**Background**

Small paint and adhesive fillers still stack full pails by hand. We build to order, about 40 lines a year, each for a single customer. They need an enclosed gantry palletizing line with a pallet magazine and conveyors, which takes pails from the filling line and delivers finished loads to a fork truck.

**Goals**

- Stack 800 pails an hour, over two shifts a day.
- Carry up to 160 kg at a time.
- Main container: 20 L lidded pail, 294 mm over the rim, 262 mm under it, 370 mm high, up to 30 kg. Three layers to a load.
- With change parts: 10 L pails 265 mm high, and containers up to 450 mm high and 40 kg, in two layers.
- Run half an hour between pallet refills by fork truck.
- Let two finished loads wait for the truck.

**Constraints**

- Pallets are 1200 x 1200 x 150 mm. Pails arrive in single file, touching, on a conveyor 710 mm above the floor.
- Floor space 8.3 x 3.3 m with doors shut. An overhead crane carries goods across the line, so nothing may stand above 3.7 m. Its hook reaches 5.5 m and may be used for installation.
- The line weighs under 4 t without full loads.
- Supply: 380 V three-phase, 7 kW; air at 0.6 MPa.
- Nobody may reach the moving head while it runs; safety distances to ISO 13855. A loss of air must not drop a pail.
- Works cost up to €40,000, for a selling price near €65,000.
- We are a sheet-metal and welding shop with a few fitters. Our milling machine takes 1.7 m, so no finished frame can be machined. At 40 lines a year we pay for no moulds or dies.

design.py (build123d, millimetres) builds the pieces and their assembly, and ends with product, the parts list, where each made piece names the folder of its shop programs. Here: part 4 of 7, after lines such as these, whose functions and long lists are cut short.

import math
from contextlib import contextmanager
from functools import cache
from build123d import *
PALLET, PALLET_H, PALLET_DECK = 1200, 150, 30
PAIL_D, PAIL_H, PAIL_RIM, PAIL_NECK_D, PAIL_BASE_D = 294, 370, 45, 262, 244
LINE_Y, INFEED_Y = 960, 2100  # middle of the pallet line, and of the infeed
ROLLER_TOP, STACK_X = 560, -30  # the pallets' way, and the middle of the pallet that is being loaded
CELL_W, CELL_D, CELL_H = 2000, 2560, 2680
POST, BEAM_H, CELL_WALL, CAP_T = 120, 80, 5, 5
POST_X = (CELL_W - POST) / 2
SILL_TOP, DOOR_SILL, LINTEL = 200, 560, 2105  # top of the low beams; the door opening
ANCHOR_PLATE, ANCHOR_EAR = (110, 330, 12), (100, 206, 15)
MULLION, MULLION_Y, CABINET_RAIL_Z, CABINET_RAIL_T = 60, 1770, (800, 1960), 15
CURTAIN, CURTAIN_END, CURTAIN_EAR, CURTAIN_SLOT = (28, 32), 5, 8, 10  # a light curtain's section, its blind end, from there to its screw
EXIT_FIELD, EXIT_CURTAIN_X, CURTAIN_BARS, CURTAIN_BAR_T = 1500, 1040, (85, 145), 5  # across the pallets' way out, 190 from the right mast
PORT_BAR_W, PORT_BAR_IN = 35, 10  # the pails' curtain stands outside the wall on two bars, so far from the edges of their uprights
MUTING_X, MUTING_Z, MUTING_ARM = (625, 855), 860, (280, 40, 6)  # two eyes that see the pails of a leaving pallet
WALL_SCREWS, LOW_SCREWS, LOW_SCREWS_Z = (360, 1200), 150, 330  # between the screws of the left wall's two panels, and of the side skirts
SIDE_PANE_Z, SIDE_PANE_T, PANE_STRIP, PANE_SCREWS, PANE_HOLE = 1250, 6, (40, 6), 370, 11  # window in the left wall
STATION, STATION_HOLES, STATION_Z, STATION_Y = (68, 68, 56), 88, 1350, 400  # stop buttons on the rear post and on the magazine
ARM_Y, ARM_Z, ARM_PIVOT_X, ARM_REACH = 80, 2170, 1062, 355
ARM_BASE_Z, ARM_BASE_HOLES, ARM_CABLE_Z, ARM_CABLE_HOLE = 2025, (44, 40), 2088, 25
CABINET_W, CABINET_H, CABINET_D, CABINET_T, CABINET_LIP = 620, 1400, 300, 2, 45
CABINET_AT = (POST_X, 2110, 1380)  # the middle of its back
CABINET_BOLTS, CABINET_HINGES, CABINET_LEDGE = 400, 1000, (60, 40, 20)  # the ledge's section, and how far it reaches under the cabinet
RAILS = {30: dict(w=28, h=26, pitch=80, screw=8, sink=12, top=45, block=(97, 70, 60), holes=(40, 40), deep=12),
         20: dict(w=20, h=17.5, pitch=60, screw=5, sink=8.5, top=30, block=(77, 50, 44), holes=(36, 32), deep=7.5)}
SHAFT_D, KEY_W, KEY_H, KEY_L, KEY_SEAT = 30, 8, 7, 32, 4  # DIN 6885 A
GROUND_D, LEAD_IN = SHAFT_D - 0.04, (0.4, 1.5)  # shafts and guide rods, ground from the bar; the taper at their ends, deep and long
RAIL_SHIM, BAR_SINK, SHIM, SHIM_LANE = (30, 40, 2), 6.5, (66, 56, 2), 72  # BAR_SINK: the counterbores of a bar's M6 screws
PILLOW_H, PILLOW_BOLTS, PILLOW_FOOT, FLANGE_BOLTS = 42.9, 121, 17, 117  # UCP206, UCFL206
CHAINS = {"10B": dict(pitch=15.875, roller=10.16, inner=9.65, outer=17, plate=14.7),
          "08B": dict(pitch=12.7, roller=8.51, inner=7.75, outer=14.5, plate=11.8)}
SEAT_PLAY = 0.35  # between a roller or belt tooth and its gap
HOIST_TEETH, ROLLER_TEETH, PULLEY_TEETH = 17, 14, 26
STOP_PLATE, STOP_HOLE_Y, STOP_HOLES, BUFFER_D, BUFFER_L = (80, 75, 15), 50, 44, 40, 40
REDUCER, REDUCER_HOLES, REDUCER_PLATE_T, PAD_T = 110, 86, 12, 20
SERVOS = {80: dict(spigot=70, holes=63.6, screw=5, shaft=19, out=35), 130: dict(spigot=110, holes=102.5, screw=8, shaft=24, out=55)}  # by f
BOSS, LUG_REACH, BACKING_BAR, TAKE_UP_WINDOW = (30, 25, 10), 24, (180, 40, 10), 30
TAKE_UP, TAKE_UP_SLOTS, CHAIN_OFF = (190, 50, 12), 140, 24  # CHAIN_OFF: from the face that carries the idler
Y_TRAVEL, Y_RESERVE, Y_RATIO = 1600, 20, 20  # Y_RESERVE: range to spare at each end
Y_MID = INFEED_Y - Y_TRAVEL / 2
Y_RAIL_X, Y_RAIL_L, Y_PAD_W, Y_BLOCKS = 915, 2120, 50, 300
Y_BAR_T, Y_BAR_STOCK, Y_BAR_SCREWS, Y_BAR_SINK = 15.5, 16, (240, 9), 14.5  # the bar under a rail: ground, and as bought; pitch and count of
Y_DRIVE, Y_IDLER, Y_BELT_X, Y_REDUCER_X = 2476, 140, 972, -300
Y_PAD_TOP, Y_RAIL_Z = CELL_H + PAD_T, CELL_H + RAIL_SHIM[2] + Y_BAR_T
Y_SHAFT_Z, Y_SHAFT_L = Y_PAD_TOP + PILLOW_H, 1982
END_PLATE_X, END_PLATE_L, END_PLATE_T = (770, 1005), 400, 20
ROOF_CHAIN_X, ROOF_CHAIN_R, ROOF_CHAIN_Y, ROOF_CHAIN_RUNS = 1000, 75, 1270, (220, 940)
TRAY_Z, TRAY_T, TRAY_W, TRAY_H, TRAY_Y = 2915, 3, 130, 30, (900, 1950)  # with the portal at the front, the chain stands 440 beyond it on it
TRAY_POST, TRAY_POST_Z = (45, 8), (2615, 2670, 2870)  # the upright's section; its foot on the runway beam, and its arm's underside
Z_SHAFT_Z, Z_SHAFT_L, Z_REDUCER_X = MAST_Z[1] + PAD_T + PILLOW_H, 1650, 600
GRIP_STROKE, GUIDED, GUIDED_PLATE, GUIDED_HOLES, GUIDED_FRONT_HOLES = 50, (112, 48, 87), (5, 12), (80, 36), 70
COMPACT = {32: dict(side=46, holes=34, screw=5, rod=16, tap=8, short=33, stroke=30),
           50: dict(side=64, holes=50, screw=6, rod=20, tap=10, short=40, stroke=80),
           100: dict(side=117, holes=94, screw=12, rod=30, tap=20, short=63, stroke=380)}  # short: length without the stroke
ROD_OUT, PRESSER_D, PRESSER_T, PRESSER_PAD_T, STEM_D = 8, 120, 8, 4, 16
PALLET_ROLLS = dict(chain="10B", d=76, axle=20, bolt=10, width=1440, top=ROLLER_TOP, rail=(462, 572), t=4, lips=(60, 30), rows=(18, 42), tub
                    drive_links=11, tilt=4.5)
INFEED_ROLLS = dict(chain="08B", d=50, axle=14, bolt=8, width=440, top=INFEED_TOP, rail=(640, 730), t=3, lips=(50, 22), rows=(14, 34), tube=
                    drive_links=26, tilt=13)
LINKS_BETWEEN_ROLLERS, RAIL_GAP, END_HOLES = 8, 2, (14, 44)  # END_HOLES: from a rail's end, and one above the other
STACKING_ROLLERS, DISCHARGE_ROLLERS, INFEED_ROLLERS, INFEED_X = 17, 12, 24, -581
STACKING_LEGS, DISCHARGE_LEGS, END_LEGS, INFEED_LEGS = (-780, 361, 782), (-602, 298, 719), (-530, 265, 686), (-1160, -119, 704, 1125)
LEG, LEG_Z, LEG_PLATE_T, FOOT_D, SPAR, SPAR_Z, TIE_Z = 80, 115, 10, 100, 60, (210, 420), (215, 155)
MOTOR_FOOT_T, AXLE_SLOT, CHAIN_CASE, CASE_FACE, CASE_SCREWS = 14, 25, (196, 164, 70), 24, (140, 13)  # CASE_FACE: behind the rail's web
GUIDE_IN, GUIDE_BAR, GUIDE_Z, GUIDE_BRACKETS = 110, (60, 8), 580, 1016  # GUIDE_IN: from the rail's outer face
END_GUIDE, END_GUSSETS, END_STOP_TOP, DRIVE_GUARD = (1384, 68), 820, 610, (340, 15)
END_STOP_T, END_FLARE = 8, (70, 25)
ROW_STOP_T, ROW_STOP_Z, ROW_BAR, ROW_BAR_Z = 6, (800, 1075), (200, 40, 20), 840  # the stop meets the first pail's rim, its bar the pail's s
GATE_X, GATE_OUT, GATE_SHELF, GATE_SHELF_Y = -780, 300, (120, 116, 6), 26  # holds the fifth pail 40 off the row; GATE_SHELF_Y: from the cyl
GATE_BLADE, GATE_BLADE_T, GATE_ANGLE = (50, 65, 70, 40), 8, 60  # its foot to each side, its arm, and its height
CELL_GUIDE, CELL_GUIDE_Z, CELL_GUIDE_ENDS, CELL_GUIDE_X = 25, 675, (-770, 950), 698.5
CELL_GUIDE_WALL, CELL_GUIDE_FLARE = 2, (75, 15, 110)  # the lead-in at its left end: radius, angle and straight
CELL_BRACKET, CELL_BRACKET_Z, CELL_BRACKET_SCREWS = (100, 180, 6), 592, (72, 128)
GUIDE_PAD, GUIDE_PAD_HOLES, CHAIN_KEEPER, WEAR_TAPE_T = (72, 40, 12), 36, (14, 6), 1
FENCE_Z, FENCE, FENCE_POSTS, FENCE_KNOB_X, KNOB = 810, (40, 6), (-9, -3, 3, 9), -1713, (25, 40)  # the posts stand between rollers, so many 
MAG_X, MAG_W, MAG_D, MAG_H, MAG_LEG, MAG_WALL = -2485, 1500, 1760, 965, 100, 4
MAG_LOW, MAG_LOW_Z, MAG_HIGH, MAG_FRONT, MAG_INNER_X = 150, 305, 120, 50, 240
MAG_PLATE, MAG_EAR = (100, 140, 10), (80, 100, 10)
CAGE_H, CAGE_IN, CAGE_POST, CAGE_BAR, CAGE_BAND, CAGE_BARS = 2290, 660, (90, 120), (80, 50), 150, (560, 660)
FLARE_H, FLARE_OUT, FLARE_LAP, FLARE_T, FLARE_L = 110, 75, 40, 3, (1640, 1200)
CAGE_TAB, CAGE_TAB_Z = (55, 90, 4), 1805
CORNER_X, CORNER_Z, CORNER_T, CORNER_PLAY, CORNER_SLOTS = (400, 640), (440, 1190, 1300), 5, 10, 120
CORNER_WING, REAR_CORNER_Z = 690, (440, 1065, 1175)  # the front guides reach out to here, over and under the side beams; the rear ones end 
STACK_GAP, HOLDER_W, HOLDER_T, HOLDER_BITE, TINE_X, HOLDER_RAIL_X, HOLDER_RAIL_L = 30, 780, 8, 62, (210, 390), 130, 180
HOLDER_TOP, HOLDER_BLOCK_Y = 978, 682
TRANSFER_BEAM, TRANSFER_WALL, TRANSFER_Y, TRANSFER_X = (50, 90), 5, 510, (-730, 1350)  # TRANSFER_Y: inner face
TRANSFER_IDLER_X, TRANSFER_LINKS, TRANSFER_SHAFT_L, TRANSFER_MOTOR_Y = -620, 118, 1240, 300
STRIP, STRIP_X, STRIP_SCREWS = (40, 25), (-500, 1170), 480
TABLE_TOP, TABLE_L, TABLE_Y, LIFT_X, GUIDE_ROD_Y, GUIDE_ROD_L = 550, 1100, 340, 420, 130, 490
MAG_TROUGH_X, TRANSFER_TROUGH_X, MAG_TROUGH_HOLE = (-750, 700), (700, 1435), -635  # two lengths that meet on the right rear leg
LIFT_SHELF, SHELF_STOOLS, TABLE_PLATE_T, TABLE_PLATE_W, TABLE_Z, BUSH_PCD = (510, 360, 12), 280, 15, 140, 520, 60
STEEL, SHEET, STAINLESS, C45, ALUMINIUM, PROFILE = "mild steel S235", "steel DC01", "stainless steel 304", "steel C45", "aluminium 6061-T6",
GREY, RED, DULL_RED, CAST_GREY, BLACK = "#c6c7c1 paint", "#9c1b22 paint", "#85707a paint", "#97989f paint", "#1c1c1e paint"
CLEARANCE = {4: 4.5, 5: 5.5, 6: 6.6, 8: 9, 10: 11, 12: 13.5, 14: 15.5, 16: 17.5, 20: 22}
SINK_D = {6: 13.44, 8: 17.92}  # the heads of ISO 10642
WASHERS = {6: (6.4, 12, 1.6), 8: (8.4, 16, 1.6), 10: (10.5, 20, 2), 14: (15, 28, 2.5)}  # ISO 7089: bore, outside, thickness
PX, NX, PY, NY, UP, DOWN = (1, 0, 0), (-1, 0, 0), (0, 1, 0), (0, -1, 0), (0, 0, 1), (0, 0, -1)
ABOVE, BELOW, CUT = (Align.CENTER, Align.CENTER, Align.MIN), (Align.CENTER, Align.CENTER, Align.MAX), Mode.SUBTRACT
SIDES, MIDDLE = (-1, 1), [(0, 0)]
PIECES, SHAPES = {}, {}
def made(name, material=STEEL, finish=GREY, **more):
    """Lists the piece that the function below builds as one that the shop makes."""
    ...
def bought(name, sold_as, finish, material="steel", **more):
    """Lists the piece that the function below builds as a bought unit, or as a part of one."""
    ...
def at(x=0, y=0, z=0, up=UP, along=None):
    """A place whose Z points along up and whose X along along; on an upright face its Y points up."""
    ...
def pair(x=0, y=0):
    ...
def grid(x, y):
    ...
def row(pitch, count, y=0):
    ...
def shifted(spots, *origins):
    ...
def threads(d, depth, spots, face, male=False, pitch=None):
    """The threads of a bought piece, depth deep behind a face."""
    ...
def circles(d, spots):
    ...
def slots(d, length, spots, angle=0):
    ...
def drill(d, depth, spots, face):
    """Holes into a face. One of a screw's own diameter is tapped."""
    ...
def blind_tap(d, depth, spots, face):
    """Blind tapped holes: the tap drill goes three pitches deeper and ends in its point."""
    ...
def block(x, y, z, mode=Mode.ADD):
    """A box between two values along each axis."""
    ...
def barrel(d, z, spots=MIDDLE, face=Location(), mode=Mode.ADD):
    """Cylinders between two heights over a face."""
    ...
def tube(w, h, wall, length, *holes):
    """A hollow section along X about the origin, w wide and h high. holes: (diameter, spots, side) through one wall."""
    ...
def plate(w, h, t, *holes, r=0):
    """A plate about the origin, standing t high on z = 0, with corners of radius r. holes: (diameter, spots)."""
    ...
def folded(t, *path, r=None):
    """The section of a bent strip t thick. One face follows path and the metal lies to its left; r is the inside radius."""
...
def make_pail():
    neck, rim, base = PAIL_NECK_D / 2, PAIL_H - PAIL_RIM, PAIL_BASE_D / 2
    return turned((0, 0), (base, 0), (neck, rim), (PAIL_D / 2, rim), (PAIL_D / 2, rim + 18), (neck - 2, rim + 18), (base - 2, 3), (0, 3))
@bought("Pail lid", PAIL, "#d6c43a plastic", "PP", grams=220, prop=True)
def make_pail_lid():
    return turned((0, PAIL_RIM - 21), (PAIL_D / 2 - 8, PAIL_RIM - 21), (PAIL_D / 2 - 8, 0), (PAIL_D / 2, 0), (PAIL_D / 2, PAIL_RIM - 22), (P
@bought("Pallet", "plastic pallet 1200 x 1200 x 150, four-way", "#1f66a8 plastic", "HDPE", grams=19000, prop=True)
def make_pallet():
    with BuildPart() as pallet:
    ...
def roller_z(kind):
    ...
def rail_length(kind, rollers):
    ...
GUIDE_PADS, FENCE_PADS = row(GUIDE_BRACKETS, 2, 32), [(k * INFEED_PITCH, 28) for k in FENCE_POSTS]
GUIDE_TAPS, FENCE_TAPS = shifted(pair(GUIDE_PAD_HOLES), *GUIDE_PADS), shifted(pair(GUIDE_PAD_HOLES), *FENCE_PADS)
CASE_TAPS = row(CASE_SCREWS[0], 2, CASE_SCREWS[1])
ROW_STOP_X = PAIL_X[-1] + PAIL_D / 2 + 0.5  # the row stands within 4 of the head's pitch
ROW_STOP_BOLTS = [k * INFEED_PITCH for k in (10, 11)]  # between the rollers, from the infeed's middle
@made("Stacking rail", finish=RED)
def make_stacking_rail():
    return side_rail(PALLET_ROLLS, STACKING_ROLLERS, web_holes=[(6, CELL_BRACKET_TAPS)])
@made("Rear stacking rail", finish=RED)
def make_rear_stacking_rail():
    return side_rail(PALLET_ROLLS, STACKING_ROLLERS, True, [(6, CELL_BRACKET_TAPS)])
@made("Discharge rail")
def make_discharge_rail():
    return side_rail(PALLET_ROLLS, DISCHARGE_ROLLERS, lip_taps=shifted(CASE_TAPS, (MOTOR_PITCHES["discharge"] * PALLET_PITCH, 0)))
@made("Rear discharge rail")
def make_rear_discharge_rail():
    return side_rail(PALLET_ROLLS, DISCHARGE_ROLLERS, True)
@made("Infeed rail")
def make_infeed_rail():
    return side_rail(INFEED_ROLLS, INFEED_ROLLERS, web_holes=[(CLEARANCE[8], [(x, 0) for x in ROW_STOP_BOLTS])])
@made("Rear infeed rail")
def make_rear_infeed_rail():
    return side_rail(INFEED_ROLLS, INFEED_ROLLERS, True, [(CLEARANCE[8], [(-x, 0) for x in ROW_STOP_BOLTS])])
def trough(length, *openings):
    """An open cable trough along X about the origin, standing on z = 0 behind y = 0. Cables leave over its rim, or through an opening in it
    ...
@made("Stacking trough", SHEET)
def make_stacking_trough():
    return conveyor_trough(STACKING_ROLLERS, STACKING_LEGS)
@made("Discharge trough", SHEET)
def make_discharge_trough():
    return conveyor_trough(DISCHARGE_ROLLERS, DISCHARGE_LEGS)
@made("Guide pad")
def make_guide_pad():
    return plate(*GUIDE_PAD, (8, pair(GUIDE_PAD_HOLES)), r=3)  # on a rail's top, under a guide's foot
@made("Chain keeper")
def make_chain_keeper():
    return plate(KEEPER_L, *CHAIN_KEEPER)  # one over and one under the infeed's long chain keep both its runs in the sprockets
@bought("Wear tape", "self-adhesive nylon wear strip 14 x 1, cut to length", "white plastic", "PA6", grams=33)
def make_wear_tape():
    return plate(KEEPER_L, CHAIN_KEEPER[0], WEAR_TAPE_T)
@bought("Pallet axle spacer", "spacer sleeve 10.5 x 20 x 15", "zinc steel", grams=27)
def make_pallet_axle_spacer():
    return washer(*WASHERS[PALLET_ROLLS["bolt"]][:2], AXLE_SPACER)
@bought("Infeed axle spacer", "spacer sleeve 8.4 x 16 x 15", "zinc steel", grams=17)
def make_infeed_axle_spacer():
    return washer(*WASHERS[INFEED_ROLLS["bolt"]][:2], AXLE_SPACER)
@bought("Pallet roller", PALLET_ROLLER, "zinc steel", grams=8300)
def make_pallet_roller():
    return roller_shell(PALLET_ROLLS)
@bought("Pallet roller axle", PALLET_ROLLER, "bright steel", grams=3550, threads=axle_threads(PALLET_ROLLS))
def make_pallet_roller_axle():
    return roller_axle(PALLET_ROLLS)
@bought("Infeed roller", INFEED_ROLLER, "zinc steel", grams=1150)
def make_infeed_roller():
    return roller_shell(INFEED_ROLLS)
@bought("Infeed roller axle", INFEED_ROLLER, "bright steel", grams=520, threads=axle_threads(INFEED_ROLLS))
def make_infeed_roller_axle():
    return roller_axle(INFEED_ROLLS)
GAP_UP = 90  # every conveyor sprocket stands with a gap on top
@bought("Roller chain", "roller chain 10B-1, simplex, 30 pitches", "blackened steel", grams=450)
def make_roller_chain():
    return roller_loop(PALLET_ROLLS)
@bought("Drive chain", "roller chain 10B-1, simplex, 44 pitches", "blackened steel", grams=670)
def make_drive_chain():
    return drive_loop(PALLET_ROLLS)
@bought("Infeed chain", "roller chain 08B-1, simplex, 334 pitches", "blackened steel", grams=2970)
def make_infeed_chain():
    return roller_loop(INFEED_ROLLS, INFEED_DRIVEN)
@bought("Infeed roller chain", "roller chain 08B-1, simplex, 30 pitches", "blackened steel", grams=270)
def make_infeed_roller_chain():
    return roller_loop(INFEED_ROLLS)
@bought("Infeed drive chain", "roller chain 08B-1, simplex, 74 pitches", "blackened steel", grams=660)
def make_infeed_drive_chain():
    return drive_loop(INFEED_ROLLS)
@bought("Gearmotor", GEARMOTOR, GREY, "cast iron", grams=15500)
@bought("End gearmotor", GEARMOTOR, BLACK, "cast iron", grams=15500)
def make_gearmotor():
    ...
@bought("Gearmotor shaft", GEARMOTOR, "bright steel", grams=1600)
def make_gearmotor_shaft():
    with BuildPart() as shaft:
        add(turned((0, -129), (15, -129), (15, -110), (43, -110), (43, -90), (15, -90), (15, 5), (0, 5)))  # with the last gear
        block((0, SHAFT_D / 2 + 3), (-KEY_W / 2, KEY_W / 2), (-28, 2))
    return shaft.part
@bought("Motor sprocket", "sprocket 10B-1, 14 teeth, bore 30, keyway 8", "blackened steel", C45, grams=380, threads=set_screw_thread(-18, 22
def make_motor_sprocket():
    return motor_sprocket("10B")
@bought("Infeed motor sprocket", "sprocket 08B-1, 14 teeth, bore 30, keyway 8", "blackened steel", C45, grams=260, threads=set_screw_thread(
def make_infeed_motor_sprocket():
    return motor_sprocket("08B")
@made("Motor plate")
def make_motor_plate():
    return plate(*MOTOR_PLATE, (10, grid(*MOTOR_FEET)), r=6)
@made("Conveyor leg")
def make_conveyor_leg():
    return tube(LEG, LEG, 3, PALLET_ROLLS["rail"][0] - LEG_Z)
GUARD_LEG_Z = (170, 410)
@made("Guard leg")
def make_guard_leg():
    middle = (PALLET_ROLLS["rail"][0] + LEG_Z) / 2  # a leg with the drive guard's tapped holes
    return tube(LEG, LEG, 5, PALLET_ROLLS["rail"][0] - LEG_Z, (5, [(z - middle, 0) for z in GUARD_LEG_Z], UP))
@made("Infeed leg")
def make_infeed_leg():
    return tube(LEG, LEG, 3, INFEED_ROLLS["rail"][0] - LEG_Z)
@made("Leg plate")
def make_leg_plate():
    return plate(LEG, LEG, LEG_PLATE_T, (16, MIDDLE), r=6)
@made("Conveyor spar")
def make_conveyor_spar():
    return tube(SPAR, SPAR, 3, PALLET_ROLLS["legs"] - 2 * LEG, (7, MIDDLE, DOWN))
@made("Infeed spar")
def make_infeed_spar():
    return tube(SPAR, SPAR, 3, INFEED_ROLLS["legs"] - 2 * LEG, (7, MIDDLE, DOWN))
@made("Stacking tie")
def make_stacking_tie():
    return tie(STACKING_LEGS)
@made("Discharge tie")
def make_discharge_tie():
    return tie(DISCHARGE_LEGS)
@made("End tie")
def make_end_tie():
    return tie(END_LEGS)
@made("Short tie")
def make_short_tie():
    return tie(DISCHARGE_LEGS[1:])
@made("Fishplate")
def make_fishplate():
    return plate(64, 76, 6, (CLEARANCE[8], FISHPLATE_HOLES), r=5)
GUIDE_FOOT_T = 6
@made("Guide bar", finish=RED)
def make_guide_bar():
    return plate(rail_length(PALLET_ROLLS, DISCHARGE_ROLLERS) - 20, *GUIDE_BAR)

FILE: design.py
@made("Guide bracket", finish=RED)
def make_guide_bracket():
    face = GUIDE_IN - GUIDE_BAR[1]  # the origin lies over the rail's outer face, level with the pad
    with BuildPart() as bracket:
        strip(folded(GUIDE_FOOT_T, (10, 0), (face, 0), (face, 50)), (-GUIDE_PAD[0] / 2, GUIDE_PAD[0] / 2))
        with BuildSketch():
            with Locations(*row(GUIDE_PAD_HOLES, 2, GUIDE_PADS[0][1])):
                SlotOverall(24, CLEARANCE[8], rotation=90)
        extrude(amount=GUIDE_FOOT_T, mode=CUT)
    return bracket.part


@made("End guide", finish=RED)
def make_end_guide():
    length, high = END_GUIDE
    with BuildPart() as guide:
        strip(folded(4, (6, 0), (GUIDE_IN, 0), (GUIDE_IN, high)), (-length / 2, length / 2))
        lead_in = folded(4, (-length / 2, GUIDE_IN), (-length / 2 - 15, GUIDE_IN), (-length / 2 - END_FLARE[0], GUIDE_IN - END_FLARE[1]))
        extrude(Pos(0, 0, 12) * lead_in, high - 12, dir=UP)
        drill(CLEARANCE[8], 4, GUIDE_TAPS, at(z=4))
    return guide.part


@made("Guide gusset", finish=RED)
def make_guide_gusset():
    with BuildPart() as piece:  # its corner clears the guide's bend
        add(gusset(GUIDE_IN - 14, END_GUIDE[1] - 8, 6))
        Cylinder(10, 6, mode=CUT)
    return piece.part


@made("End stop")
def make_end_stop():
    half, low = PALLET_ROLLS["width"] / 2 + END_STOP_T, PALLET_ROLLS["rail"][0]  # a shallow U round the rails' ends: the origin lies between them
    middle = sum(PALLET_ROLLS["rail"]) / 2
    with BuildPart() as stop:
        section = folded(END_STOP_T, (-40, -half), (20, -half), (20, half), (-40, half))
        extrude(Pos(0, 0, low - middle) * section, END_STOP_TOP - low, dir=UP)
        for side in SIDES:
            drill(CLEARANCE[8], END_STOP_T, pair(0, END_HOLES[1]), at(-END_HOLES[0], side * half, 0, (0, side, 0)))
    return stop.part


GUARD_Z_MID = PALLET_ROLLS["rail"][0] - 4 - DRIVE_GUARD[0] / 2
DRIVE_GUARD_HOLES = [(side * (END_LEGS[2] - END_LEGS[1]) / 2, z - GUARD_Z_MID) for side in SIDES for z in GUARD_LEG_Z]


@made("Drive guard", SHEET, RED)
def make_drive_guard():
    h, deep = DRIVE_GUARD  # a cover whose side flanges lap the two legs; its inner face lies on z = 0
    half = (END_LEGS[2] - END_LEGS[1] + LEG) / 2 + 3
    with BuildPart() as guard:
        extrude(Plane.XZ * folded(2, (-half, -deep), (-half, 0), (half, 0), (half, -deep)), h / 2, both=True)
        drill(CLEARANCE[5] + 1, 2, DRIVE_GUARD_HOLES, at(z=2))
    return guard.part


@made("Chain case", SHEET)
def make_chain_case():
    (w, h, deep), t = CHAIN_CASE, 2  # hangs under the front rail, whose lower outer edge is the origin, and shuts in the motor's sprocket and its chain
    with BuildPart() as case:
        strip(folded(t, (3, -t), (CASE_FACE, -t), (CASE_FACE, -h), (CASE_FACE + deep, -h)), (3 * t - w / 2, w / 2 - 3 * t))
        sides = folded(t, (-w / 2, CASE_FACE + deep), (-w / 2, CASE_FACE), (w / 2, CASE_FACE), (w / 2, CASE_FACE + deep))
        extrude(Pos(0, 0, -3 * t) * sides, h - 6 * t, dir=DOWN)
        drill(CLEARANCE[5], t, CASE_TAPS, at())
    return case.part


@made("Cell guide bracket")
def make_cell_guide_bracket():
    return plate(*CELL_BRACKET, (CLEARANCE[6], grid(*CELL_BRACKET_SCREWS)), r=4)


@made("Cell guide arm")
def make_cell_guide_arm():
    w, _, t = CELL_BRACKET  # behind the bracket, whose middle is the origin
    screws_z, top = CELL_BRACKET_SCREWS[1] / 2, CELL_GUIDE_Z + CELL_GUIDE - 8 - CELL_BRACKET_Z
    with BuildPart() as arm:
        strip(folded(t, (GUIDE_IN - CELL_GUIDE, top), (0, top), (0, screws_z - 16)), (-w / 2, w / 2))
        drill(6, t, row(CELL_BRACKET_SCREWS[0], 2, screws_z), at(up=NY))
    return arm.part


@made("Cell guide")
def make_cell_guide():
    (r, angle, straight), wall = CELL_GUIDE_FLARE, CELL_GUIDE_WALL  # its left end is bent toward -Y, and gathers a pallet that comes 30 off its line
    with BuildPart() as guide:
        with BuildLine() as path:
            run = Line((CELL_GUIDE_ENDS[1], 0), (CELL_GUIDE_ENDS[0], 0))
            bend = JernArc(run @ 1, run % 1, r, angle)
            Line(bend @ 1, bend @ 1 + (bend % 1) * straight)
        with BuildSketch(Plane.YZ.offset(CELL_GUIDE_ENDS[1])):
            RectangleRounded(CELL_GUIDE, CELL_GUIDE, 2 * wall)
            RectangleRounded(CELL_GUIDE - 2 * wall, CELL_GUIDE - 2 * wall, wall, mode=CUT)
        sweep(path=path.line)
    return guide.part


STOP_FACE = STACK_X + PALLET / 2
STOP_X, STOP_Z, STOP_BRACKET_T = STOP_FACE + 28, 305, 8  # the pallet stop's cylinder: its axis and its foot
STOP_BRACKET_W, STOP_BLADE_T, STOP_WING_Z = 120, 6, 45  # from STOP_WING_Z over its foot, the blade reaches out before two cheeks

STOP_CHEEK, STOP_CHEEK_T, STOP_CHEEK_Z, STOP_PLAY = (15, 40), 10, (400, 450, 510, 550), 1  # a cheek's horn at its tip and root; its arm's edges, the horn's waist and top


@made("Stop bracket")
def make_stop_bracket():
    face, top = STOP_X + GUIDED[1] / 2 - STACKING_LEGS[2], SPAR_Z[1] + SPAR / 2  # lies on the upper spar
    with BuildPart() as bracket:
        strip(folded(STOP_BRACKET_T, (20, STOP_BRACKET_T), (face, STOP_BRACKET_T), (face, STOP_Z - top)), (-STOP_BRACKET_W / 2, STOP_BRACKET_W / 2))
        drill(CLEARANCE[6], STOP_BRACKET_T, grid(*GUIDED_HOLES), at(0, face, STOP_Z + GUIDED[2] / 2 - top, NY))
    return bracket.part


@made("Stop blade", finish="zinc steel")
def make_stop_blade():
    face, top, half = STOP_FACE - STOP_X, ROLLER_TOP - 5 - STOP_Z - GUIDED_L, STOP_BRACKET_W / 2 + STOP_CHEEK_T
    with BuildPart() as blade:
        strip(folded(STOP_BLADE_T, (face, top), (face, 0), (18, 0)), (-55, 55))
        block((-half, half), (face, face + STOP_BLADE_T), (STOP_WING_Z, top))
        drill(CLEARANCE[8], STOP_BLADE_T, pair(GUIDED_FRONT_HOLES), at(z=STOP_BLADE_T))
    return blade.part


@made("Stop cheek")
def make_stop_cheek():
    (tip, root), (low, arm, waist, top) = STOP_CHEEK, (z - STOP_CHEEK_Z[0] for z in STOP_CHEEK_Z)  # reaches from the spar under a roller, and backs the blade against a driven load
    nose = STOP_FACE + STOP_BLADE_T + STOP_PLAY - (STACKING_LEGS[2] - SPAR / 2)
    with BuildPart() as cheek:
        with BuildSketch():
            Polygon((nose, low), (0, low), (0, arm), (nose + root, arm), (nose + tip, waist), (nose + tip, top), (nose, top), align=None)
        extrude(amount=STOP_CHEEK_T / 2, both=True)
    return cheek.part


FENCE_IN = INFEED_ROLLS["width"] / 2 - PAIL_BASE_D / 2 - 6  # the fence's face, from the rail's web: 3 from the pails' taper


@made("Fence", finish="#2c3038 paint")
def make_fence():
    return plate(rail_length(INFEED_ROLLS, INFEED_ROLLERS) - 140, *FENCE)


@made("Fence post", finish="#2c3038 paint")
def make_fence_post():
    face = FENCE_IN - FENCE[1]
    with BuildPart() as post:  # its slots set the fence to the container's width
        strip(folded(4, (4, 0), (face, 0), (face, FENCE_Z + FENCE[0] / 2 - 6 - INFEED_ROLLS["rail"][1] - GUIDE_PAD[2])), (-GUIDE_PAD[0] / 2, GUIDE_PAD[0] / 2))
        with BuildSketch():
            with Locations(*row(GUIDE_PAD_HOLES, 2, 34)):
                SlotOverall(40, CLEARANCE[8], rotation=90)
        extrude(amount=4, mode=CUT)
    return post.part


@bought("Fence knob", "ball handle 25 on a steel stem, 40 high, with M6 stud", "black plastic", "bakelite", grams=28, threads=threads(6, 9, MIDDLE, at(), male=True))
def make_fence_knob():
    d, high = KNOB
    with BuildPart() as knob:
        barrel(6, (-9, 0))
        barrel(9, (0, high))
        with Locations((0, 0, high)):
            Sphere(d / 2)
    return knob.part


ROW_STOP_HOLES = [(INFEED_X + x - ROW_STOP_X, 0) for x in ROW_STOP_BOLTS]


@made("Row stop")
def make_row_stop():
    low, top = (z - roller_z(INFEED_ROLLS) for z in ROW_STOP_Z)  # its face lies on x = 0 and its bolts on z = 0; the cheeks stand outside the rails
    half, (first, _), (second, _) = INFEED_ROLLS["width"] / 2, *ROW_STOP_HOLES
    back, front = first - 20, second + 20
    with BuildPart() as stop:
        extrude(Pos(0, 0, -25) * folded(ROW_STOP_T, (back, half), (0, half), (0, -half), (back, -half)), top + 25, dir=UP)
        with BuildSketch(Plane.XZ):
            Polygon((back, -25), (front, -25), (front, 45), (-15, low), (15, low), (15, top), (-50, top), (first + 25, 45), (back, 45), align=None)
            circles(CLEARANCE[8], ROW_STOP_HOLES)
            slots(20, 80, [((first + second) / 2, -30)], 90)  # over a roller's bolt
        extrude(amount=half + ROW_STOP_T, both=True, mode=Mode.INTERSECT)
    return stop.part


@made("Row stop bar")
def make_row_stop_bar():
    return plate(*ROW_BAR)  # keeps the rollers from drawing the first pail's foot on under its rim


@made("Gate shelf")
def make_gate_shelf():
    return plate(*GATE_SHELF, (CLEARANCE[6], shifted(grid(*GUIDED_HOLES), (0, -GATE_SHELF_Y))), r=4)  # on the front rail


@made("Gate blade", finish="zinc steel")
def make_gate_blade():
    heel, knee, arm, high = GATE_BLADE  # it enters under the fence, between the bodies of the fourth and the fifth pail
    with BuildPart() as blade:
        strip(folded(GATE_BLADE_T, (-heel, 0), (knee, 0), Vector(knee, 0) + Vector(arm, 0).rotate(Axis.Z, GATE_ANGLE)), (-high / 2, high / 2))
        drill(CLEARANCE[8], GATE_BLADE_T, pair(0, GUIDED_FRONT_HOLES), at(z=GATE_BLADE_T))
    return blade.part


EYE_H = 32


@made("Eye bracket")
def make_eye_bracket():
    with BuildPart() as bracket:
        strip(folded(3, (-34, 0), (0, 0), (0, EYE_H + 20)), (-20, 20))
        drill(18, 3, MIDDLE, at(0, 0, EYE_H, PY))
    return bracket.part


# ======== Pallet magazine, about its own middle ========

MAG_SPAN_X, MAG_SPAN_Y = MAG_W - 2 * MAG_LEG, MAG_D - 2 * MAG_LEG
MAG_FACE = MAG_D / 2 - MAG_FRONT  # the inner face of the upper front and rear beams
HOLDER_AXIS_Z = MAG_H - MAG_HIGH / 2
CORNER_MID = sum(CORNER_X) / 2
CORNER_TAPS = shifted(pair(CORNER_SLOTS), *pair(2 * CORNER_MID))
SHELF_X = (MAG_INNER_X + (MAG_W - MAG_LEG) / 2) / 2


@made("Magazine leg")
def make_magazine_leg():
    return tube(MAG_LEG, MAG_LEG, MAG_WALL, MAG_H - 2 * CAP_T)


@made("Magazine sill")
def make_magazine_sill():
    return tube(MAG_LEG, MAG_LOW, MAG_WALL, MAG_SPAN_X, (7, MIDDLE, DOWN))


@made("Magazine bearer")
def make_magazine_bearer():
    return tube(MAG_LEG, MAG_LOW, MAG_WALL, MAG_SPAN_Y, (7, MIDDLE, DOWN))


@made("Magazine side beam")
def make_magazine_side_beam():
    return tube(MAG_LEG, MAG_HIGH, MAG_WALL, MAG_SPAN_Y, (7, MIDDLE, DOWN))


@made("Holder beam")
def make_holder_beam():
    return tube(MAG_FRONT, MAG_HIGH, 6, MAG_SPAN_X, (6, CORNER_TAPS, UP), (6, compact_holes(50), PY))


@made("Magazine anchor plate")
def make_magazine_anchor_plate():
    return plate(*MAG_PLATE, (CLEARANCE[16], [(10, 0)]), r=4)


@made("Magazine anchor ear")
def make_magazine_anchor_ear():
    return plate(*MAG_EAR, r=4)


CAGE_BAR_L = CAGE_H - CAGE_BAND - MAG_H


@made("Cage post")
def make_cage_post():
    return tube(*CAGE_POST, 3, CAGE_H - CAP_T - MAG_H)


@made("Cage cap")
def make_cage_cap():
    return plate(*CAGE_POST, CAP_T, (7, MIDDLE), r=6)


@made("Cage bar")
def make_cage_bar():
    return tube(*CAGE_BAR, 2.5, CAGE_BAR_L, (7, [(40 - CAGE_BAR_L / 2, 0)], DOWN))


@made("Cage side band")
def make_cage_side_band():
    return tube(CAGE_BAR[1], CAGE_BAND, 3, MAG_D - 2 * CAGE_POST[1], (7, MIDDLE, DOWN))


@made("Cage rear band")
def make_cage_rear_band():
    return tube(CAGE_BAR[1], CAGE_BAND, 3, 2 * CAGE_IN, (7, MIDDLE, DOWN))


def flare(length):
    """A lead-in for the forklift's stack: it laps the band's inner face (y = 0) and leans out over its top (z = 0)."""
    with BuildPart() as piece:
        strip(folded(FLARE_T, (0, -FLARE_LAP), (0, 5), (FLARE_OUT, FLARE_H)), (-length / 2, length / 2))
    return piece.part


@made("Side flare")
def make_side_flare():
    return flare(FLARE_L[0])


@made("Rear flare")
def make_rear_flare():
    return flare(FLARE_L[1])


@made("Cage tab")
def make_cage_tab():
    return plate(*CAGE_TAB)


CORNER_FACE = PALLET / 2 + CORNER_PLAY
CORNER_OUT = MAG_D / 2 - MAG_FRONT / 2 - CORNER_FACE  # from a guide's face to its screws
CORNER_FOOT_T = 8


def corner_guide(heights, wing=0):
    """The pallets slide down y = 0. wing: the side toward which a front guide reaches round the side beam."""
    (low, knee, top), half = (z - MAG_H for z in heights), CORNER_X[1] - CORNER_MID
    with BuildPart() as guide:
        strip(folded(CORNER_T, (0, low), (0, knee), (-60, top)), [side * (CORNER_WING - CORNER_MID if side == wing else half) for side in SIDES])
        if wing:
            block((wing * half, wing * CORNER_WING), (-CORNER_T, 0), (-MAG_HIGH - CORNER_PLAY, CORNER_PLAY), CUT)
    return guide.part


@made("Left corner guide")
def make_left_corner_guide():
    return corner_guide(CORNER_Z, -1)


@made("Right corner guide")
def make_right_corner_guide():
    return corner_guide(CORNER_Z, 1)


@made("Corner guide")
def make_corner_guide():
    return corner_guide(REAR_CORNER_Z)  # behind the stack


def corner_rib(heights):
    low, knee, _ = (z - MAG_H for z in heights)
    with BuildPart() as rib:
        with BuildSketch():
            Polygon((0, low), (30, low), (70, -40), (70, 60), (30, knee - 10), (0, knee - 10), align=None)
        extrude(amount=CORNER_T)
    return rib.part


@made("Corner rib")
def make_corner_rib():
    return corner_rib(CORNER_Z)


@made("Rear corner rib")
def make_rear_corner_rib():
    return corner_rib(REAR_CORNER_Z)


@made("Corner foot")
def make_corner_foot():
    w, reach = CORNER_X[1] - CORNER_X[0] - 2 * CORNER_T, CORNER_OUT + 22
    with BuildPart() as foot:  # its slots set the guide to the pallet's size
        with BuildSketch():
            with Locations((0, -CORNER_T)):
                Rectangle(w, reach - CORNER_T, align=(Align.CENTER, Align.MAX))
            slots(CLEARANCE[6], 70, row(CORNER_SLOTS, 2, 25 - CORNER_OUT), 90)
        extrude(amount=CORNER_FOOT_T)
    return foot.part


HOLDER_CYLINDER, LIFT_CYLINDER = "compact air cylinder 50 x 80, inside thread M10, with reed switches, 1170 N at 6 bar", "compact air cylinder 100 x 380, inside thread M20, with reed switches, 4700 N at 6 bar"
HOLDER_TAB = MAG_FACE - compact_length(50) - ROD_OUT - COMPACT[50]["stroke"]  # where the rod meets the holder
HOLDER_SEAT_Z = HOLDER_TOP - HOLDER_T - RAILS[20]["top"]
HOLDER_SEAT_L = HOLDER_RAIL_L + 20
HOLDER_BLOCKS = shifted(grid(*RAILS[20]["holes"][::-1]), *row(2 * HOLDER_RAIL_X, 2, HOLDER_TAB - HOLDER_BLOCK_Y))
SECOND_PALLET_Z = ROLLER_TOP + PALLET_H + STACK_GAP


@made("Holder seat")
def make_holder_seat():
    return plate(HOLDER_SEAT_L, 40, 25, (5, rail_holes(20, HOLDER_RAIL_L)))


@made("Holder", finish="#5e5a5c paint")
def make_holder():
    tine = SECOND_PALLET_Z + PALLET_H - PALLET_DECK - HOLDER_TOP  # its top on z = 0, the pallets toward +Y, the rod's end on y = 0
    back, edge = -112, -24
    with BuildPart() as holder:
        block((-HOLDER_W / 2, HOLDER_W / 2), (back, edge), (-HOLDER_T, 0))
        strip(folded(HOLDER_T, (edge, -HOLDER_T), (0, -HOLDER_T), (0, HOLDER_AXIS_Z - HOLDER_TOP - 25)), (-35, 35))
        for side in SIDES:
            section = folded(HOLDER_T, (edge, -HOLDER_T), (0, -HOLDER_T), (0, tine - HOLDER_T), (HOLDER_TAB - PALLET / 2 + HOLDER_BITE, tine - HOLDER_T))
            strip(section, (side * TINE_X[0], side * TINE_X[1]))
        drill(CLEARANCE[5], HOLDER_T, HOLDER_BLOCKS, at())
        drill(CLEARANCE[10], HOLDER_T, MIDDLE, at(0, 0, HOLDER_AXIS_Z - HOLDER_TOP, NY))
    return holder.part


@bought("Holder cylinder", HOLDER_CYLINDER, "anodised aluminium", "aluminium", grams=850)
def make_holder_cylinder():
    return compact_body(50)


@bought("Holder rod", HOLDER_CYLINDER, "chrome", grams=380, threads=rod_thread(50))
def make_holder_rod():
    return compact_rod(50)


@bought("Lift cylinder", LIFT_CYLINDER, "anodised aluminium", "aluminium", grams=7600, threads=threads(12, 24, compact_holes(100), at()))
def make_lift_cylinder():
    return compact_body(100, tapped=True)


@bought("Lift cylinder rod", LIFT_CYLINDER, "chrome", grams=2900, threads=rod_thread(100))
def make_lift_cylinder_rod():
    return compact_rod(100)


SHELF_Z = PALLET_ROLLS["rail"][0]  # raised, the table takes a stack off the forks while these are still 37 clear of the holder
LIFT_POST_L = TABLE_Z - SHELF_Z - ROD_OUT
LIFT_POST, GUIDE_ROD_TAP = (40, LIFT_POST_L, 20, 30, 12, 24), 24
BUSH_SCREWS = grid(BUSH_PCD / math.sqrt(2), BUSH_PCD / math.sqrt(2))  # LMK30UU: flange 58 square, bolt circle 60


@made("Lift shelf")
def make_lift_shelf():
    axis = (LIFT_X - SHELF_X, 0)
    rods = shifted(pair(0, 2 * GUIDE_ROD_Y), axis)
    return plate(*LIFT_SHELF, (46, [axis] + rods), (CLEARANCE[12], shifted(compact_holes(100), axis)), (6, shifted(BUSH_SCREWS, *rods)), r=8)


@made("Lift post", finish="zinc steel", threads=threads(20, 25, MIDDLE, at(z=LIFT_POST_L + 30), male=True))
def make_lift_post():
    return stud_post(*LIFT_POST)  # joins a cylinder's rod to the table


@made("Guide rod", C45, "ground steel")
def make_guide_rod():
    with BuildPart() as rod:  # hardened and ground
        add(ground_bar((-GUIDE_ROD_L, 0)))
        blind_tap(12, GUIDE_ROD_TAP, MIDDLE, at())
    return rod.part


@bought("Ball bush", "linear ball bush LMK30UU with square flange", "bright steel", "bearing steel", grams=470)
def make_ball_bush():
    with BuildPart() as bush:
        add(plate(58, 58, 10, (CLEARANCE[6], BUSH_SCREWS), r=5))
        barrel(45, (-54, 0))
        barrel(SHAFT_D, (-54, 10), mode=CUT)
        bore_mouths(SHAFT_D, (-54, 10))
    return bush.part


@made("Table plate")
def make_table_plate():
    return plate(TABLE_PLATE_W, 2 * TABLE_Y - SPAR, TABLE_PLATE_T, (CLEARANCE[12], [(0, y) for y, _ in row(GUIDE_ROD_Y, 3)]))


@made("Table tube")
def make_table_tube():
    return tube(SPAR, SPAR, 3, TABLE_L)


TRANSFER_Z = ROLLER_TOP - CHAINS["10B"]["plate"] / 2 - HOIST_R + SEAT_PLAY
TRANSFER_C = TRANSFER_LINKS * CHAINS["10B"]["pitch"]
TRANSFER_HEAD_X = TRANSFER_IDLER_X + TRANSFER_C
TRANSFER_MID, TRANSFER_BEAM_Z = sum(TRANSFER_X) / 2, PALLET_ROLLS["rail"][0] + TRANSFER_BEAM[1] / 2
TRANSFER_CHAIN_Y, STRIP_Z = TRANSFER_Y - CHAIN_OFF, ROLLER_TOP - CHAINS["10B"]["plate"] - STRIP[1] / 2
TRANSFER_KEYS = (10 - TRANSFER_CHAIN_Y, TRANSFER_MOTOR_Y, TRANSFER_CHAIN_Y - 10)
STRIP_HOLES = row(STRIP_SCREWS, 4)


def transfer_beam(inner):
    axis = TRANSFER_Z - TRANSFER_BEAM_Z
    head = [(TRANSFER_HEAD_X - TRANSFER_MID, axis)]
    return tube(*TRANSFER_BEAM, TRANSFER_WALL, TRANSFER_X[1] - TRANSFER_X[0], (40, head, PY), (40, head, NY), *take_up_holes((TRANSFER_IDLER_X - TRANSFER_MID, axis), inner),
                (5, shifted(STRIP_HOLES, (sum(STRIP_X) / 2 - TRANSFER_MID, STRIP_Z - TRANSFER_BEAM_Z)), inner))


@made("Front transfer beam", finish="#dddeda paint")
def make_front_transfer_beam():
    return transfer_beam(PY)


@made("Rear transfer beam", finish="#dddeda paint")
def make_rear_transfer_beam():
    return transfer_beam(NY)


@made("Transfer stool")
@made("Shelf stool")
def make_transfer_stool():
    return tube(TRANSFER_BEAM[0], 60, 3, PALLET_ROLLS["rail"][0] - MAG_LOW_Z, (7, MIDDLE, DOWN))


@made("Magazine trough", SHEET)
def make_magazine_trough():
    return trough(MAG_TROUGH_X[1] - MAG_TROUGH_X[0], MAG_TROUGH_HOLE - sum(MAG_TROUGH_X) / 2)


@made("Transfer trough", SHEET)
def make_transfer_trough():
    return trough(TRANSFER_TROUGH_X[1] - TRANSFER_TROUGH_X[0])


@made("Transfer spar")
def make_transfer_spar():
    return tube(SPAR, SPAR, 3, 2 * TRANSFER_Y, (7, MIDDLE, DOWN))


BEARING_PAD_T, TRANSFER_SPAR_Z = 20, 360


@made("Bearing pad")
def make_bearing_pad():
    return plate(156, 70, BEARING_PAD_T, (40, MIDDLE), (14, pair(FLANGE_BOLTS)), r=6)


@made("Wear strip", "acetal (POM)", "white plastic")
def make_wear_strip():
    return plate(STRIP_X[1] - STRIP_X[0], STRIP[1], STRIP[0], (CLEARANCE[5], STRIP_HOLES))  # carries the chain's upper run


@made("Transfer shaft", C45, "ground steel")
def make_transfer_shaft():
    return keyed_shaft((-TRANSFER_SHAFT_L / 2, TRANSFER_SHAFT_L / 2), TRANSFER_KEYS)


@bought("Transfer chain", "roller chain 10B-1, simplex, 253 pitches", "blackened steel", grams=3800)
def make_transfer_chain():
    return roller_chain("10B", chain_pins("10B", HOIST_TEETH, [(0, 0, GAP_UP), (TRANSFER_C, 0, GAP_UP)]))


WORM_MOTOR, WORM_W, WORM_HOLES = "worm gear motor 0.37 kW, 3 x 380 V, 40:1, 35 rpm, 70 N m, hollow output 30", 86, 60


@bought("Transfer gearmotor", WORM_MOTOR, BLACK, "aluminium", grams=10500, threads=threads(8, 14, grid(WORM_HOLES, WORM_HOLES), at(z=-WORM_W / 2, up=DOWN)))
def make_transfer_gearmotor():
    half, worm = WORM_W / 2, at(0, -50, 0, NX)  # the output along Z, the motor toward -X, Y up
    with BuildPart() as case:
        block((-50, 50), (-92, 43), (-half, half))
        chamfer(case.edges().filter_by(Axis.Z), 8)
        barrel(70, (50, 80), face=worm)
        barrel(140, (80, 92), face=worm)
        barrel(124, (92, 300), face=worm)
        block((-230, -150), (-85, -15), (50, 100))  # terminal box
        hub_room(half)
        drill(8, 14, grid(WORM_HOLES, WORM_HOLES), at(z=-half, up=DOWN))
    return case.part


@bought("Transfer gearmotor hub", WORM_MOTOR, "bright steel", grams=1200, threads=set_screw_thread(WORM_W / 2 + 7, 23))
def make_transfer_gearmotor_hub():
    return hollow_hub(WORM_W / 2)


@made("Torque plate")
def make_torque_plate():
    with BuildPart() as piece:  # the origin lies on the shaft
        with BuildSketch():
            with Locations((0, 42)):
                Rectangle(90, TRANSFER_Z + 42 - TRANSFER_SPAR_Z - SPAR / 2, align=(Align.CENTER, Align.MAX))
            circles(SHAFT_D + 20, MIDDLE)
            circles(CLEARANCE[8], grid(WORM_HOLES, WORM_HOLES))
        extrude(amount=10)
    return piece.part


# ======== Where each copy goes, in the order of assembly ========

PLACES, BODIES, JOINS, STEPS = {}, {"frame": []}, [], [[]]
JOINTS, COUPLES, DRIVES, STOPS, CABLES = [], [], [], [], []
WELDMENT, ON, EARTHS = [], ["frame"], {}


def point(place):
    return [round(c, 3) for c in place.position]


def heading(place, way=UP):
    return [round(c, 6) + 0 for c in (place * Pos(way)).position - place.position]

def copy(piece, place, body=None):
    """Adds one copy to a body, and gives its name. Inside a weldment it is welded (MIG) to all that it touches."""
    PLACES.setdefault(piece, []).append(place)
    name = f"{piece}-{len(PLACES[piece])}"
    BODIES.setdefault(body or ON[-1], []).append(name)
    if WELDMENT:
        shape = place * SHAPES[piece]()
        box = shape.bounding_box(optimal=False)
        for other, other_shape, other_box in WELDMENT[-1]:
            shared = sorted(min(a, b) - max(c, d) for a, b, c, d in zip(box.max, other_box.max, box.min, other_box.min))
            if shared[0] > -0.01 and shared[1] > 2 and shared[2] > 15 and shape.distance_to(other_shape) < 0.01:
                JOINS.append([name, other, "weld"])
        WELDMENT[-1].append((name, shape, box))
    return name


def step(names, way=UP, travel=300, **how):
    STEPS[-1].append({"put": names, **({} if "path" in how or "in_place" in how else {"from": list(way), "travel": travel}), **how})
    return names


def put(piece, *places, way=UP, travel=300, body=None, **how):
    """Copies that come in along way, which is given in the piece's own directions."""
    names, ways = [copy(piece, place, body) for place in places], [heading(place, way) for place in places]
    for world in sorted({tuple(w) for w in ways}):
        step([name for name, w in zip(names, ways) if tuple(w) == world], world, travel, **how)
    return names


def unit(*parts, way=UP, travel=300, **how):
    """The parts (piece, place, body) of one bought unit, in one step; way is given in the first part's directions."""
    return step([copy(*part) for part in parts], heading(parts[0][1], way), travel, **how)


def screws(d, length, face, spots, kind="Cap screw", clear=2, **how):
    """Screws in one face or in several; clear: how far their tips must come out of the face to be free.
    All screws on the robot, the drives and the conveyors go in with medium thread locker."""
    name, standard = f"{kind} M{d}x{length}", {"Cap screw": "ISO4762", "Hexagon bolt": "ISO4017"}[kind]
    PIECES[name] = {"bought": f"{standard} M{d}x{length}", "finish": "zinc steel"}
    for seat in face if isinstance(face, list) else [face]:
        put(name, *[seat * Pos(spot) for spot in spots], travel=length + clear, **how)


def washers(d, face, spots, travel=60, **how):
    """Plain washers on one face or on several. Gives the faces on top of them."""
    name, seats = f"Washer M{d}", face if isinstance(face, list) else [face]
    PIECES[name] = {"bought": f"ISO7089 M{d}", "finish": "zinc steel"}
    put(name, *[seat * Pos(spot) for seat in seats for spot in spots], travel=travel, **how)
    return [seat * Pos(0, 0, WASHERS[d][2]) for seat in seats]


def bolts(d, length, faces, spots, grip, reach=70):
    """Screws through walls that are grip thick together, with nuts that come in from reach behind."""
    screws(d, length, faces, spots)
    for seat in faces:
        put(f"Nut M{d}", *[seat * at(u, v, -grip, DOWN) for u, v in spots], travel=reach)


def earth(name, boss):
    """An earth point with a screw of its own; its lead comes with the cables."""
    EARTHS[name] = boss * at(LUG_REACH, 0, BOSS[2] + 3.2, PX)
    put("Earth lug", boss * Pos(0, 0, BOSS[2]), travel=80)
    screws(6, 10, boss * Pos(0, 0, BOSS[2] + 1), MIDDLE, clear=70)


def set_screw(hub, z, on=GROUND_D / 2, body=None):
    put("Set screw", hub * at(-on - 8, 0, z, NX), travel=24, body=body)


def join(a, b, how):
    JOINS.append([a, b, how])


@contextmanager
def on(body):
    ON.append(body)
    yield
    ON.pop()


@contextmanager
def group(name, way=UP, travel=400, welded=False, **how):
    """What is put inside is built aside, and comes in as one."""
    STEPS.append([])
    WELDMENT.extend([[]] * welded)
    yield
    del WELDMENT[len(WELDMENT) - welded:]
    inside = STEPS.pop()
    STEPS[-1].append({"group": name, "steps": inside})
    step(["@" + name], way, travel, **how)


def joint(name, kind, place, way=UP, base=None, moves=None, **more):
    JOINTS.append({"name": name, "type": kind, "on": base or ON[-1], "moves": moves or name, "at": point(place), "axis": heading(place, way), **more})


def couple(follows, driver, between, **more):
    COUPLES.append({"follows": follows, "drive": driver, "between": between, **more})


def drive(name, by, rated, peak, speed, **more):
    DRIVES.append({"joint": name, "by": by, "rated": rated, "peak": peak, "speed": speed, **more})


def levelled_bar(piece, t, place, spots):
    """A rail's bar, screwed to the frame over a shim at each screw. Gives the rail's seat."""
    put("Rail shim", *[place * Pos(spot) for spot in spots], travel=30)
    put(piece, place * Pos(0, 0, RAIL_SHIM[2]), travel=60)
    seat = place * Pos(0, 0, RAIL_SHIM[2] + t)
    if piece == "Runway bar":
        put("Runway screw", *[seat * Pos(u, v, (SINK_D[6] - Y_BAR_SINK) / 2) for u, v in spots], travel=40)
    else:
        screws(6, 12, seat * Pos(0, 0, -BAR_SINK), spots, clear=BAR_SINK + 4)
    return seat


def guide(piece, size, length, place, blocks, body, screw_l):
    """A profile rail with its blocks, which are pushed aside while the screws under them go in."""
    s = RAILS[size]
    names = unit((piece, place), *[(f"Block {size}", place * Pos(x, 0), body) for x in blocks], travel=60)
    seat, free = place * Pos(0, 0, s["h"] - s["sink"]), rail_holes(size, length)
    for name, x in zip(names[1:], blocks):
        under = [spot for spot in free if abs(spot[0] - x) < s["block"][0] / 2 + 8]
        free = [spot for spot in free if spot not in under]
        for spot in under:
            clear = spot[0] - x - math.copysign(s["block"][0] / 2 + 12, spot[0] - x + 0.1)
            screws(s["screw"], screw_l, seat, [spot], clear=s["sink"] + 2, aside={name: heading(place, (clear, 0, 0))})
    for run in ([spot for spot in free if spot[0] < min(blocks)], [spot for spot in free if min(blocks) < spot[0] < max(blocks)], [spot for spot in free if spot[0] > max(blocks)]):
        screws(s["screw"], screw_l, seat, run, clear=s["top"] + s["sink"])
    return names[1:]


def end_stops(plates, sensors, **how):
    faces = [place * Pos(0, 0, STOP_PLATE[2]) for place in plates]
    put("Buffer", *[face * Pos(STOP_SPOTS[0]) for face in faces], travel=20)
    put("Limit sensor", *[face * Pos(STOP_SPOTS[1]) for face in faces[:sensors]], travel=30, **how)


def keys(shaft, spots, body, **how):
    put("Key", *[shaft * Pos(x, 0, SHAFT_D / 2 - KEY_SEAT) for x in spots], travel=20, body=body, **how)


def pillow_block(place, ring, body, travel):
    unit(("Pillow block", place), ("Pillow block ring", ring, body), way=heading(place.inverse(), (math.copysign(1, place.position.X), 0, 0)), travel=travel)
    set_screw(ring, 17, body=body)


def pillow_screws(places):
    feet = [place * at(0, PILLOW_FOOT - PILLOW_H, 0, PY, PX) for place in places]
    screws(14, 35, washers(14, feet, pair(PILLOW_BOLTS)), pair(PILLOW_BOLTS))


def servo_unit(axis, place, motor, flange, length, ratio, line, halves):
    """A right-angle reducer, with a keyed shaft pushed into each end of its hub, and its servo. Gives the servo's case and rotor."""
    hub, shaft, rotor = at(*place.position, PX, PY), f"{axis.lower()} shaft", f"{axis.lower()} rotor"
    names = unit((f"{axis} reducer", place), (f"{axis} pinion", motor, rotor), (f"{axis} reducer hub", hub, shaft))
    for hand, way, (_, keyways) in zip(("Left", "Right"), (NX, PX), halves):
        with group(f"{hand.lower()} {shaft}", way, REDUCER):
            put(f"{hand} {shaft}", line, body=shaft)
            keys(line, keyways[:1], shaft)
    set_screw(hub, REDUCER / 2 + 7, body=shaft)
    by = unit((f"{axis} servo", motor), (f"{axis} rotor", motor, rotor), way=DOWN, travel=100)
    screws(SERVOS[flange]["screw"], 20, motor * at(z=-10, up=DOWN), servo_holes(flange), clear=length)
    joint(shaft, "hinge", hub)
    joint(rotor, "hinge", motor)
    couple(rotor, shaft, names[1:], ratio=ratio, unit=True)
    return by


def idler_sprocket(name, plate_at, wheel_at):
    put("Take-up plate", plate_at, travel=30)
    screws(8, 25, plate_at * Pos(0, 0, TAKE_UP[2]), pair(TAKE_UP_SLOTS))
    wheel, _ = unit(("Idler sprocket", wheel_at, name), ("Idler sprocket hub", wheel_at), travel=15)
    screws(12, 40, wheel_at * Pos(0, 0, CHAIN_OFF - TAKE_UP[2]), MIDDLE)
    joint(name, "hinge", wheel_at)
    return wheel


def photo_eye(bracket):
    put("Photo-eye", bracket * at(0, 0, EYE_H, PY), travel=50)


def station_bosses(face):
    put("Tapped boss", *[face * Pos(u, v, -BOSS[2]) for u, v in pair(0, STATION_HOLES)], travel=60)


def stop_station(face):
    unit(("Stop station", face), ("Stop station button", face * Pos(0, 0, STATION[2])), travel=60)
    screws(6, 12, face * Pos(0, 0, 4), pair(0, STATION_HOLES), clear=STATION[2] + 20)


ENDS = (Location(), Pos(0, CELL_D, 0) * Rot(0, 0, 180))  # the cell's front and its back
HALF_TURN = (Location(), Rot(0, 0, 180))
Y_STOPS = [at(side * Y_RAIL_X, Y_MID - end * (Y_TRAVEL / 2 + Y_RESERVE + END_PLATE_L / 2 + 10 + BUFFER_L + STOP_PLATE[2]), Y_PAD_TOP + STOP_PLATE[1] / 2, (0, end, 0)) for side in SIDES[::-1] for end in SIDES]
Y_REDUCER_AT, Z_REDUCER_AT = at(Y_REDUCER_X, Y_DRIVE, Y_SHAFT_Z, PX, UP), at(Z_REDUCER_X, INFEED_Y, Z_SHAFT_Z, PX)
Y_MOTOR_AT, Z_MOTOR_AT = Y_REDUCER_AT * motor_seat(Y_NOSE) * Rot(0, 0, 180), Z_REDUCER_AT * motor_seat(Z_NOSE)
ARM_PAD_AT = at(CELL_W / 2, ARM_Y, ARM_BASE_Z + 28, PX)
PANE_AT = at(15 - CELL_W / 2, BAY_Y[0], SIDE_PANE_Z + SIDE_PANE_H / 2, NX)
CELL_EARTH = at(POST_X, MULLION_Y, LOW_SCREWS_Z, PX, UP)
CELL_STATION = at(CELL_W / 2 + BOSS[2], CELL_D - POST / 2, STATION_Z, PX)
MUTING_AT = at(MUTING_ARM_X, MULLION_Y, MUTING_Z, NY)


def lay_cell_frame():
    with group("cell frame", welded=True):
        post = lambda side: at(side * POST_X, POST / 2, CELL_H / 2, NY, UP)
        across = lambda z: [end * at(0, POST / 2, z) for end in ENDS]
        along = lambda z: [end * at(-POST_X, CELL_D / 2, z, along=NY) for end in ENDS]
        put("Side sill", along(SILL_TOP - POST / 2)[0])
        put("Left post", post(-1))
        put("Right post", ENDS[1] * post(1))
        put("Sill beam", *across(SILL_TOP - POST / 2), way=NY)
        put("Arm post", post(1))
        put("Cabinet post", ENDS[1] * post(-1))
        put("Side sill", along(SILL_TOP - POST / 2)[1], way=NY)
        put("Post cap", *[end * at(side * POST_X, POST / 2, z, way) for z, way in ((CAP_T, DOWN), (CELL_H - CAP_T, UP)) for end in ENDS for side in SIDES])
        for piece, place in zip(("Front lintel beam", "Lintel beam"), across(LINTEL + BEAM_H / 2)):
            put(piece, place, way=NY)
        put("Roof beam", *across(CELL_H - BEAM_H / 2), way=NY)
        put("Side lintel", *along(LINTEL + BEAM_H / 2), way=NY)
        put("Runway beam", *along(CELL_H - POST / 2), way=NY)
        put("Mullion", at(POST_X - MULLION / 2, MULLION_Y, MULLION_Z, NY, UP), way=NY)
        put("Entry mullion", at(-POST_X, MULLION_Y, MULLION_Z, NY, UP), way=PY)
        put("Transom", at((MULLION - CELL_W) / 2, BAY_Y[0], SIDE_PANE_Z - MULLION / 2, along=PY), way=PY)
        put("Cabinet rail", *[at(POST_X - CABINET_RAIL_T, BAY_Y[1], z, PX) for z in CABINET_RAIL_Z])
        w, h, under = CABINET_LEDGE
        put("Cabinet ledge", at(POST_X + under - w / 2, BAY_Y[1], CABINET_AT[2] - (CABINET_H + h) / 2, along=PY), way=NY)
        for piece, w, y, way, along in zip(("Sender bar", "Receiver bar"), CURTAIN_BARS, BAYS[0], (PY, NY), (UP, DOWN)):
            put(piece, at(EXIT_CURTAIN_X + (CURTAIN[0] - w) / 2, y, EXIT_CURTAIN_Z, way, along), travel=60)
        for y, way, along in zip(PORT_CURTAIN_Y, (PY, NY), (DOWN, UP)):
            put("Port curtain bar", at(-(CELL_W + PORT_BAR_W) / 2, y, ENTRY_CURTAIN_Z[1], way, along) * Pos(0, 0, -CURTAIN_BAR_T), way=PY, travel=60)
        put("Muting arm", MUTING_AT, way=NX, travel=60)
        put("Tapped boss", CELL_EARTH, travel=60)
        station_bosses(CELL_STATION)
        corners = [(side, y, end) for side in SIDES for y, end in ((POST / 2, -1), (CELL_D - POST / 2, 1))]
        put("Anchor plate", *[at(side * (CELL_W + ANCHOR_PLATE[0]) / 2, y + end * 85, 0, along=(side, 0, 0)) for side, y, end in corners], way=PX)
        put("Anchor ear", *[at(side * CELL_W / 2, y, ANCHOR_PLATE[2] + ANCHOR_EAR[1] / 2, (side, 0, 0)) for side, y, _ in corners])
        put("Pane strip", *[PANE_AT * at(u, v, -PANE_STRIP[1], along=PY) for u, v in PANE_STRIPS])
        put("Pane rail", *[PANE_AT * Pos(u, v, -PANE_STRIP[1]) for u, v in PANE_RAILS])
        put("Arm pad", ARM_PAD_AT)
        put("Idler pad", at(-Y_RAIL_X, Y_PAD_MID[0], CELL_H, along=PY))
        put("Idler pad", at(Y_RAIL_X, Y_PAD_MID[0], Y_PAD_TOP, DOWN, PY), way=DOWN)
        put("Pillow block pad", *[at(side * Y_RAIL_X, Y_PAD_MID[1], CELL_H, along=PY) for side in SIDES])
        put("Stop plate", *Y_STOPS, way=PY)
        put("Reducer bracket", at(Y_REDUCER_X - REDUCER / 2, Y_DRIVE, Y_SHAFT_Z, NX), way=PY)
        put("Tray post", *[at(ROOF_CHAIN_X, y + end * TRAY_POST[1] / 2, TRAY_Z, NY) for end, y in zip(SIDES, TRAY_Y)], way=PX)
        put("Chain tray", at(ROOF_CHAIN_X, sum(TRAY_Y) / 2, TRAY_Z, along=PY))
    earth("cell", CELL_EARTH)


def rail_places(kind, middle):
    return [middle * turn * Pos(0, -kind["width"] / 2, sum(kind["rail"]) / 2) for turn in HALF_TURN]


def levelling_feet(spots):
    put("Lock nut", *[at(x, y, LEG_Z - LEG_PLATE_T, DOWN) for x, y in spots], travel=60)
    put("Levelling foot", *[at(x, y) for x, y in spots], way=DOWN, travel=160)
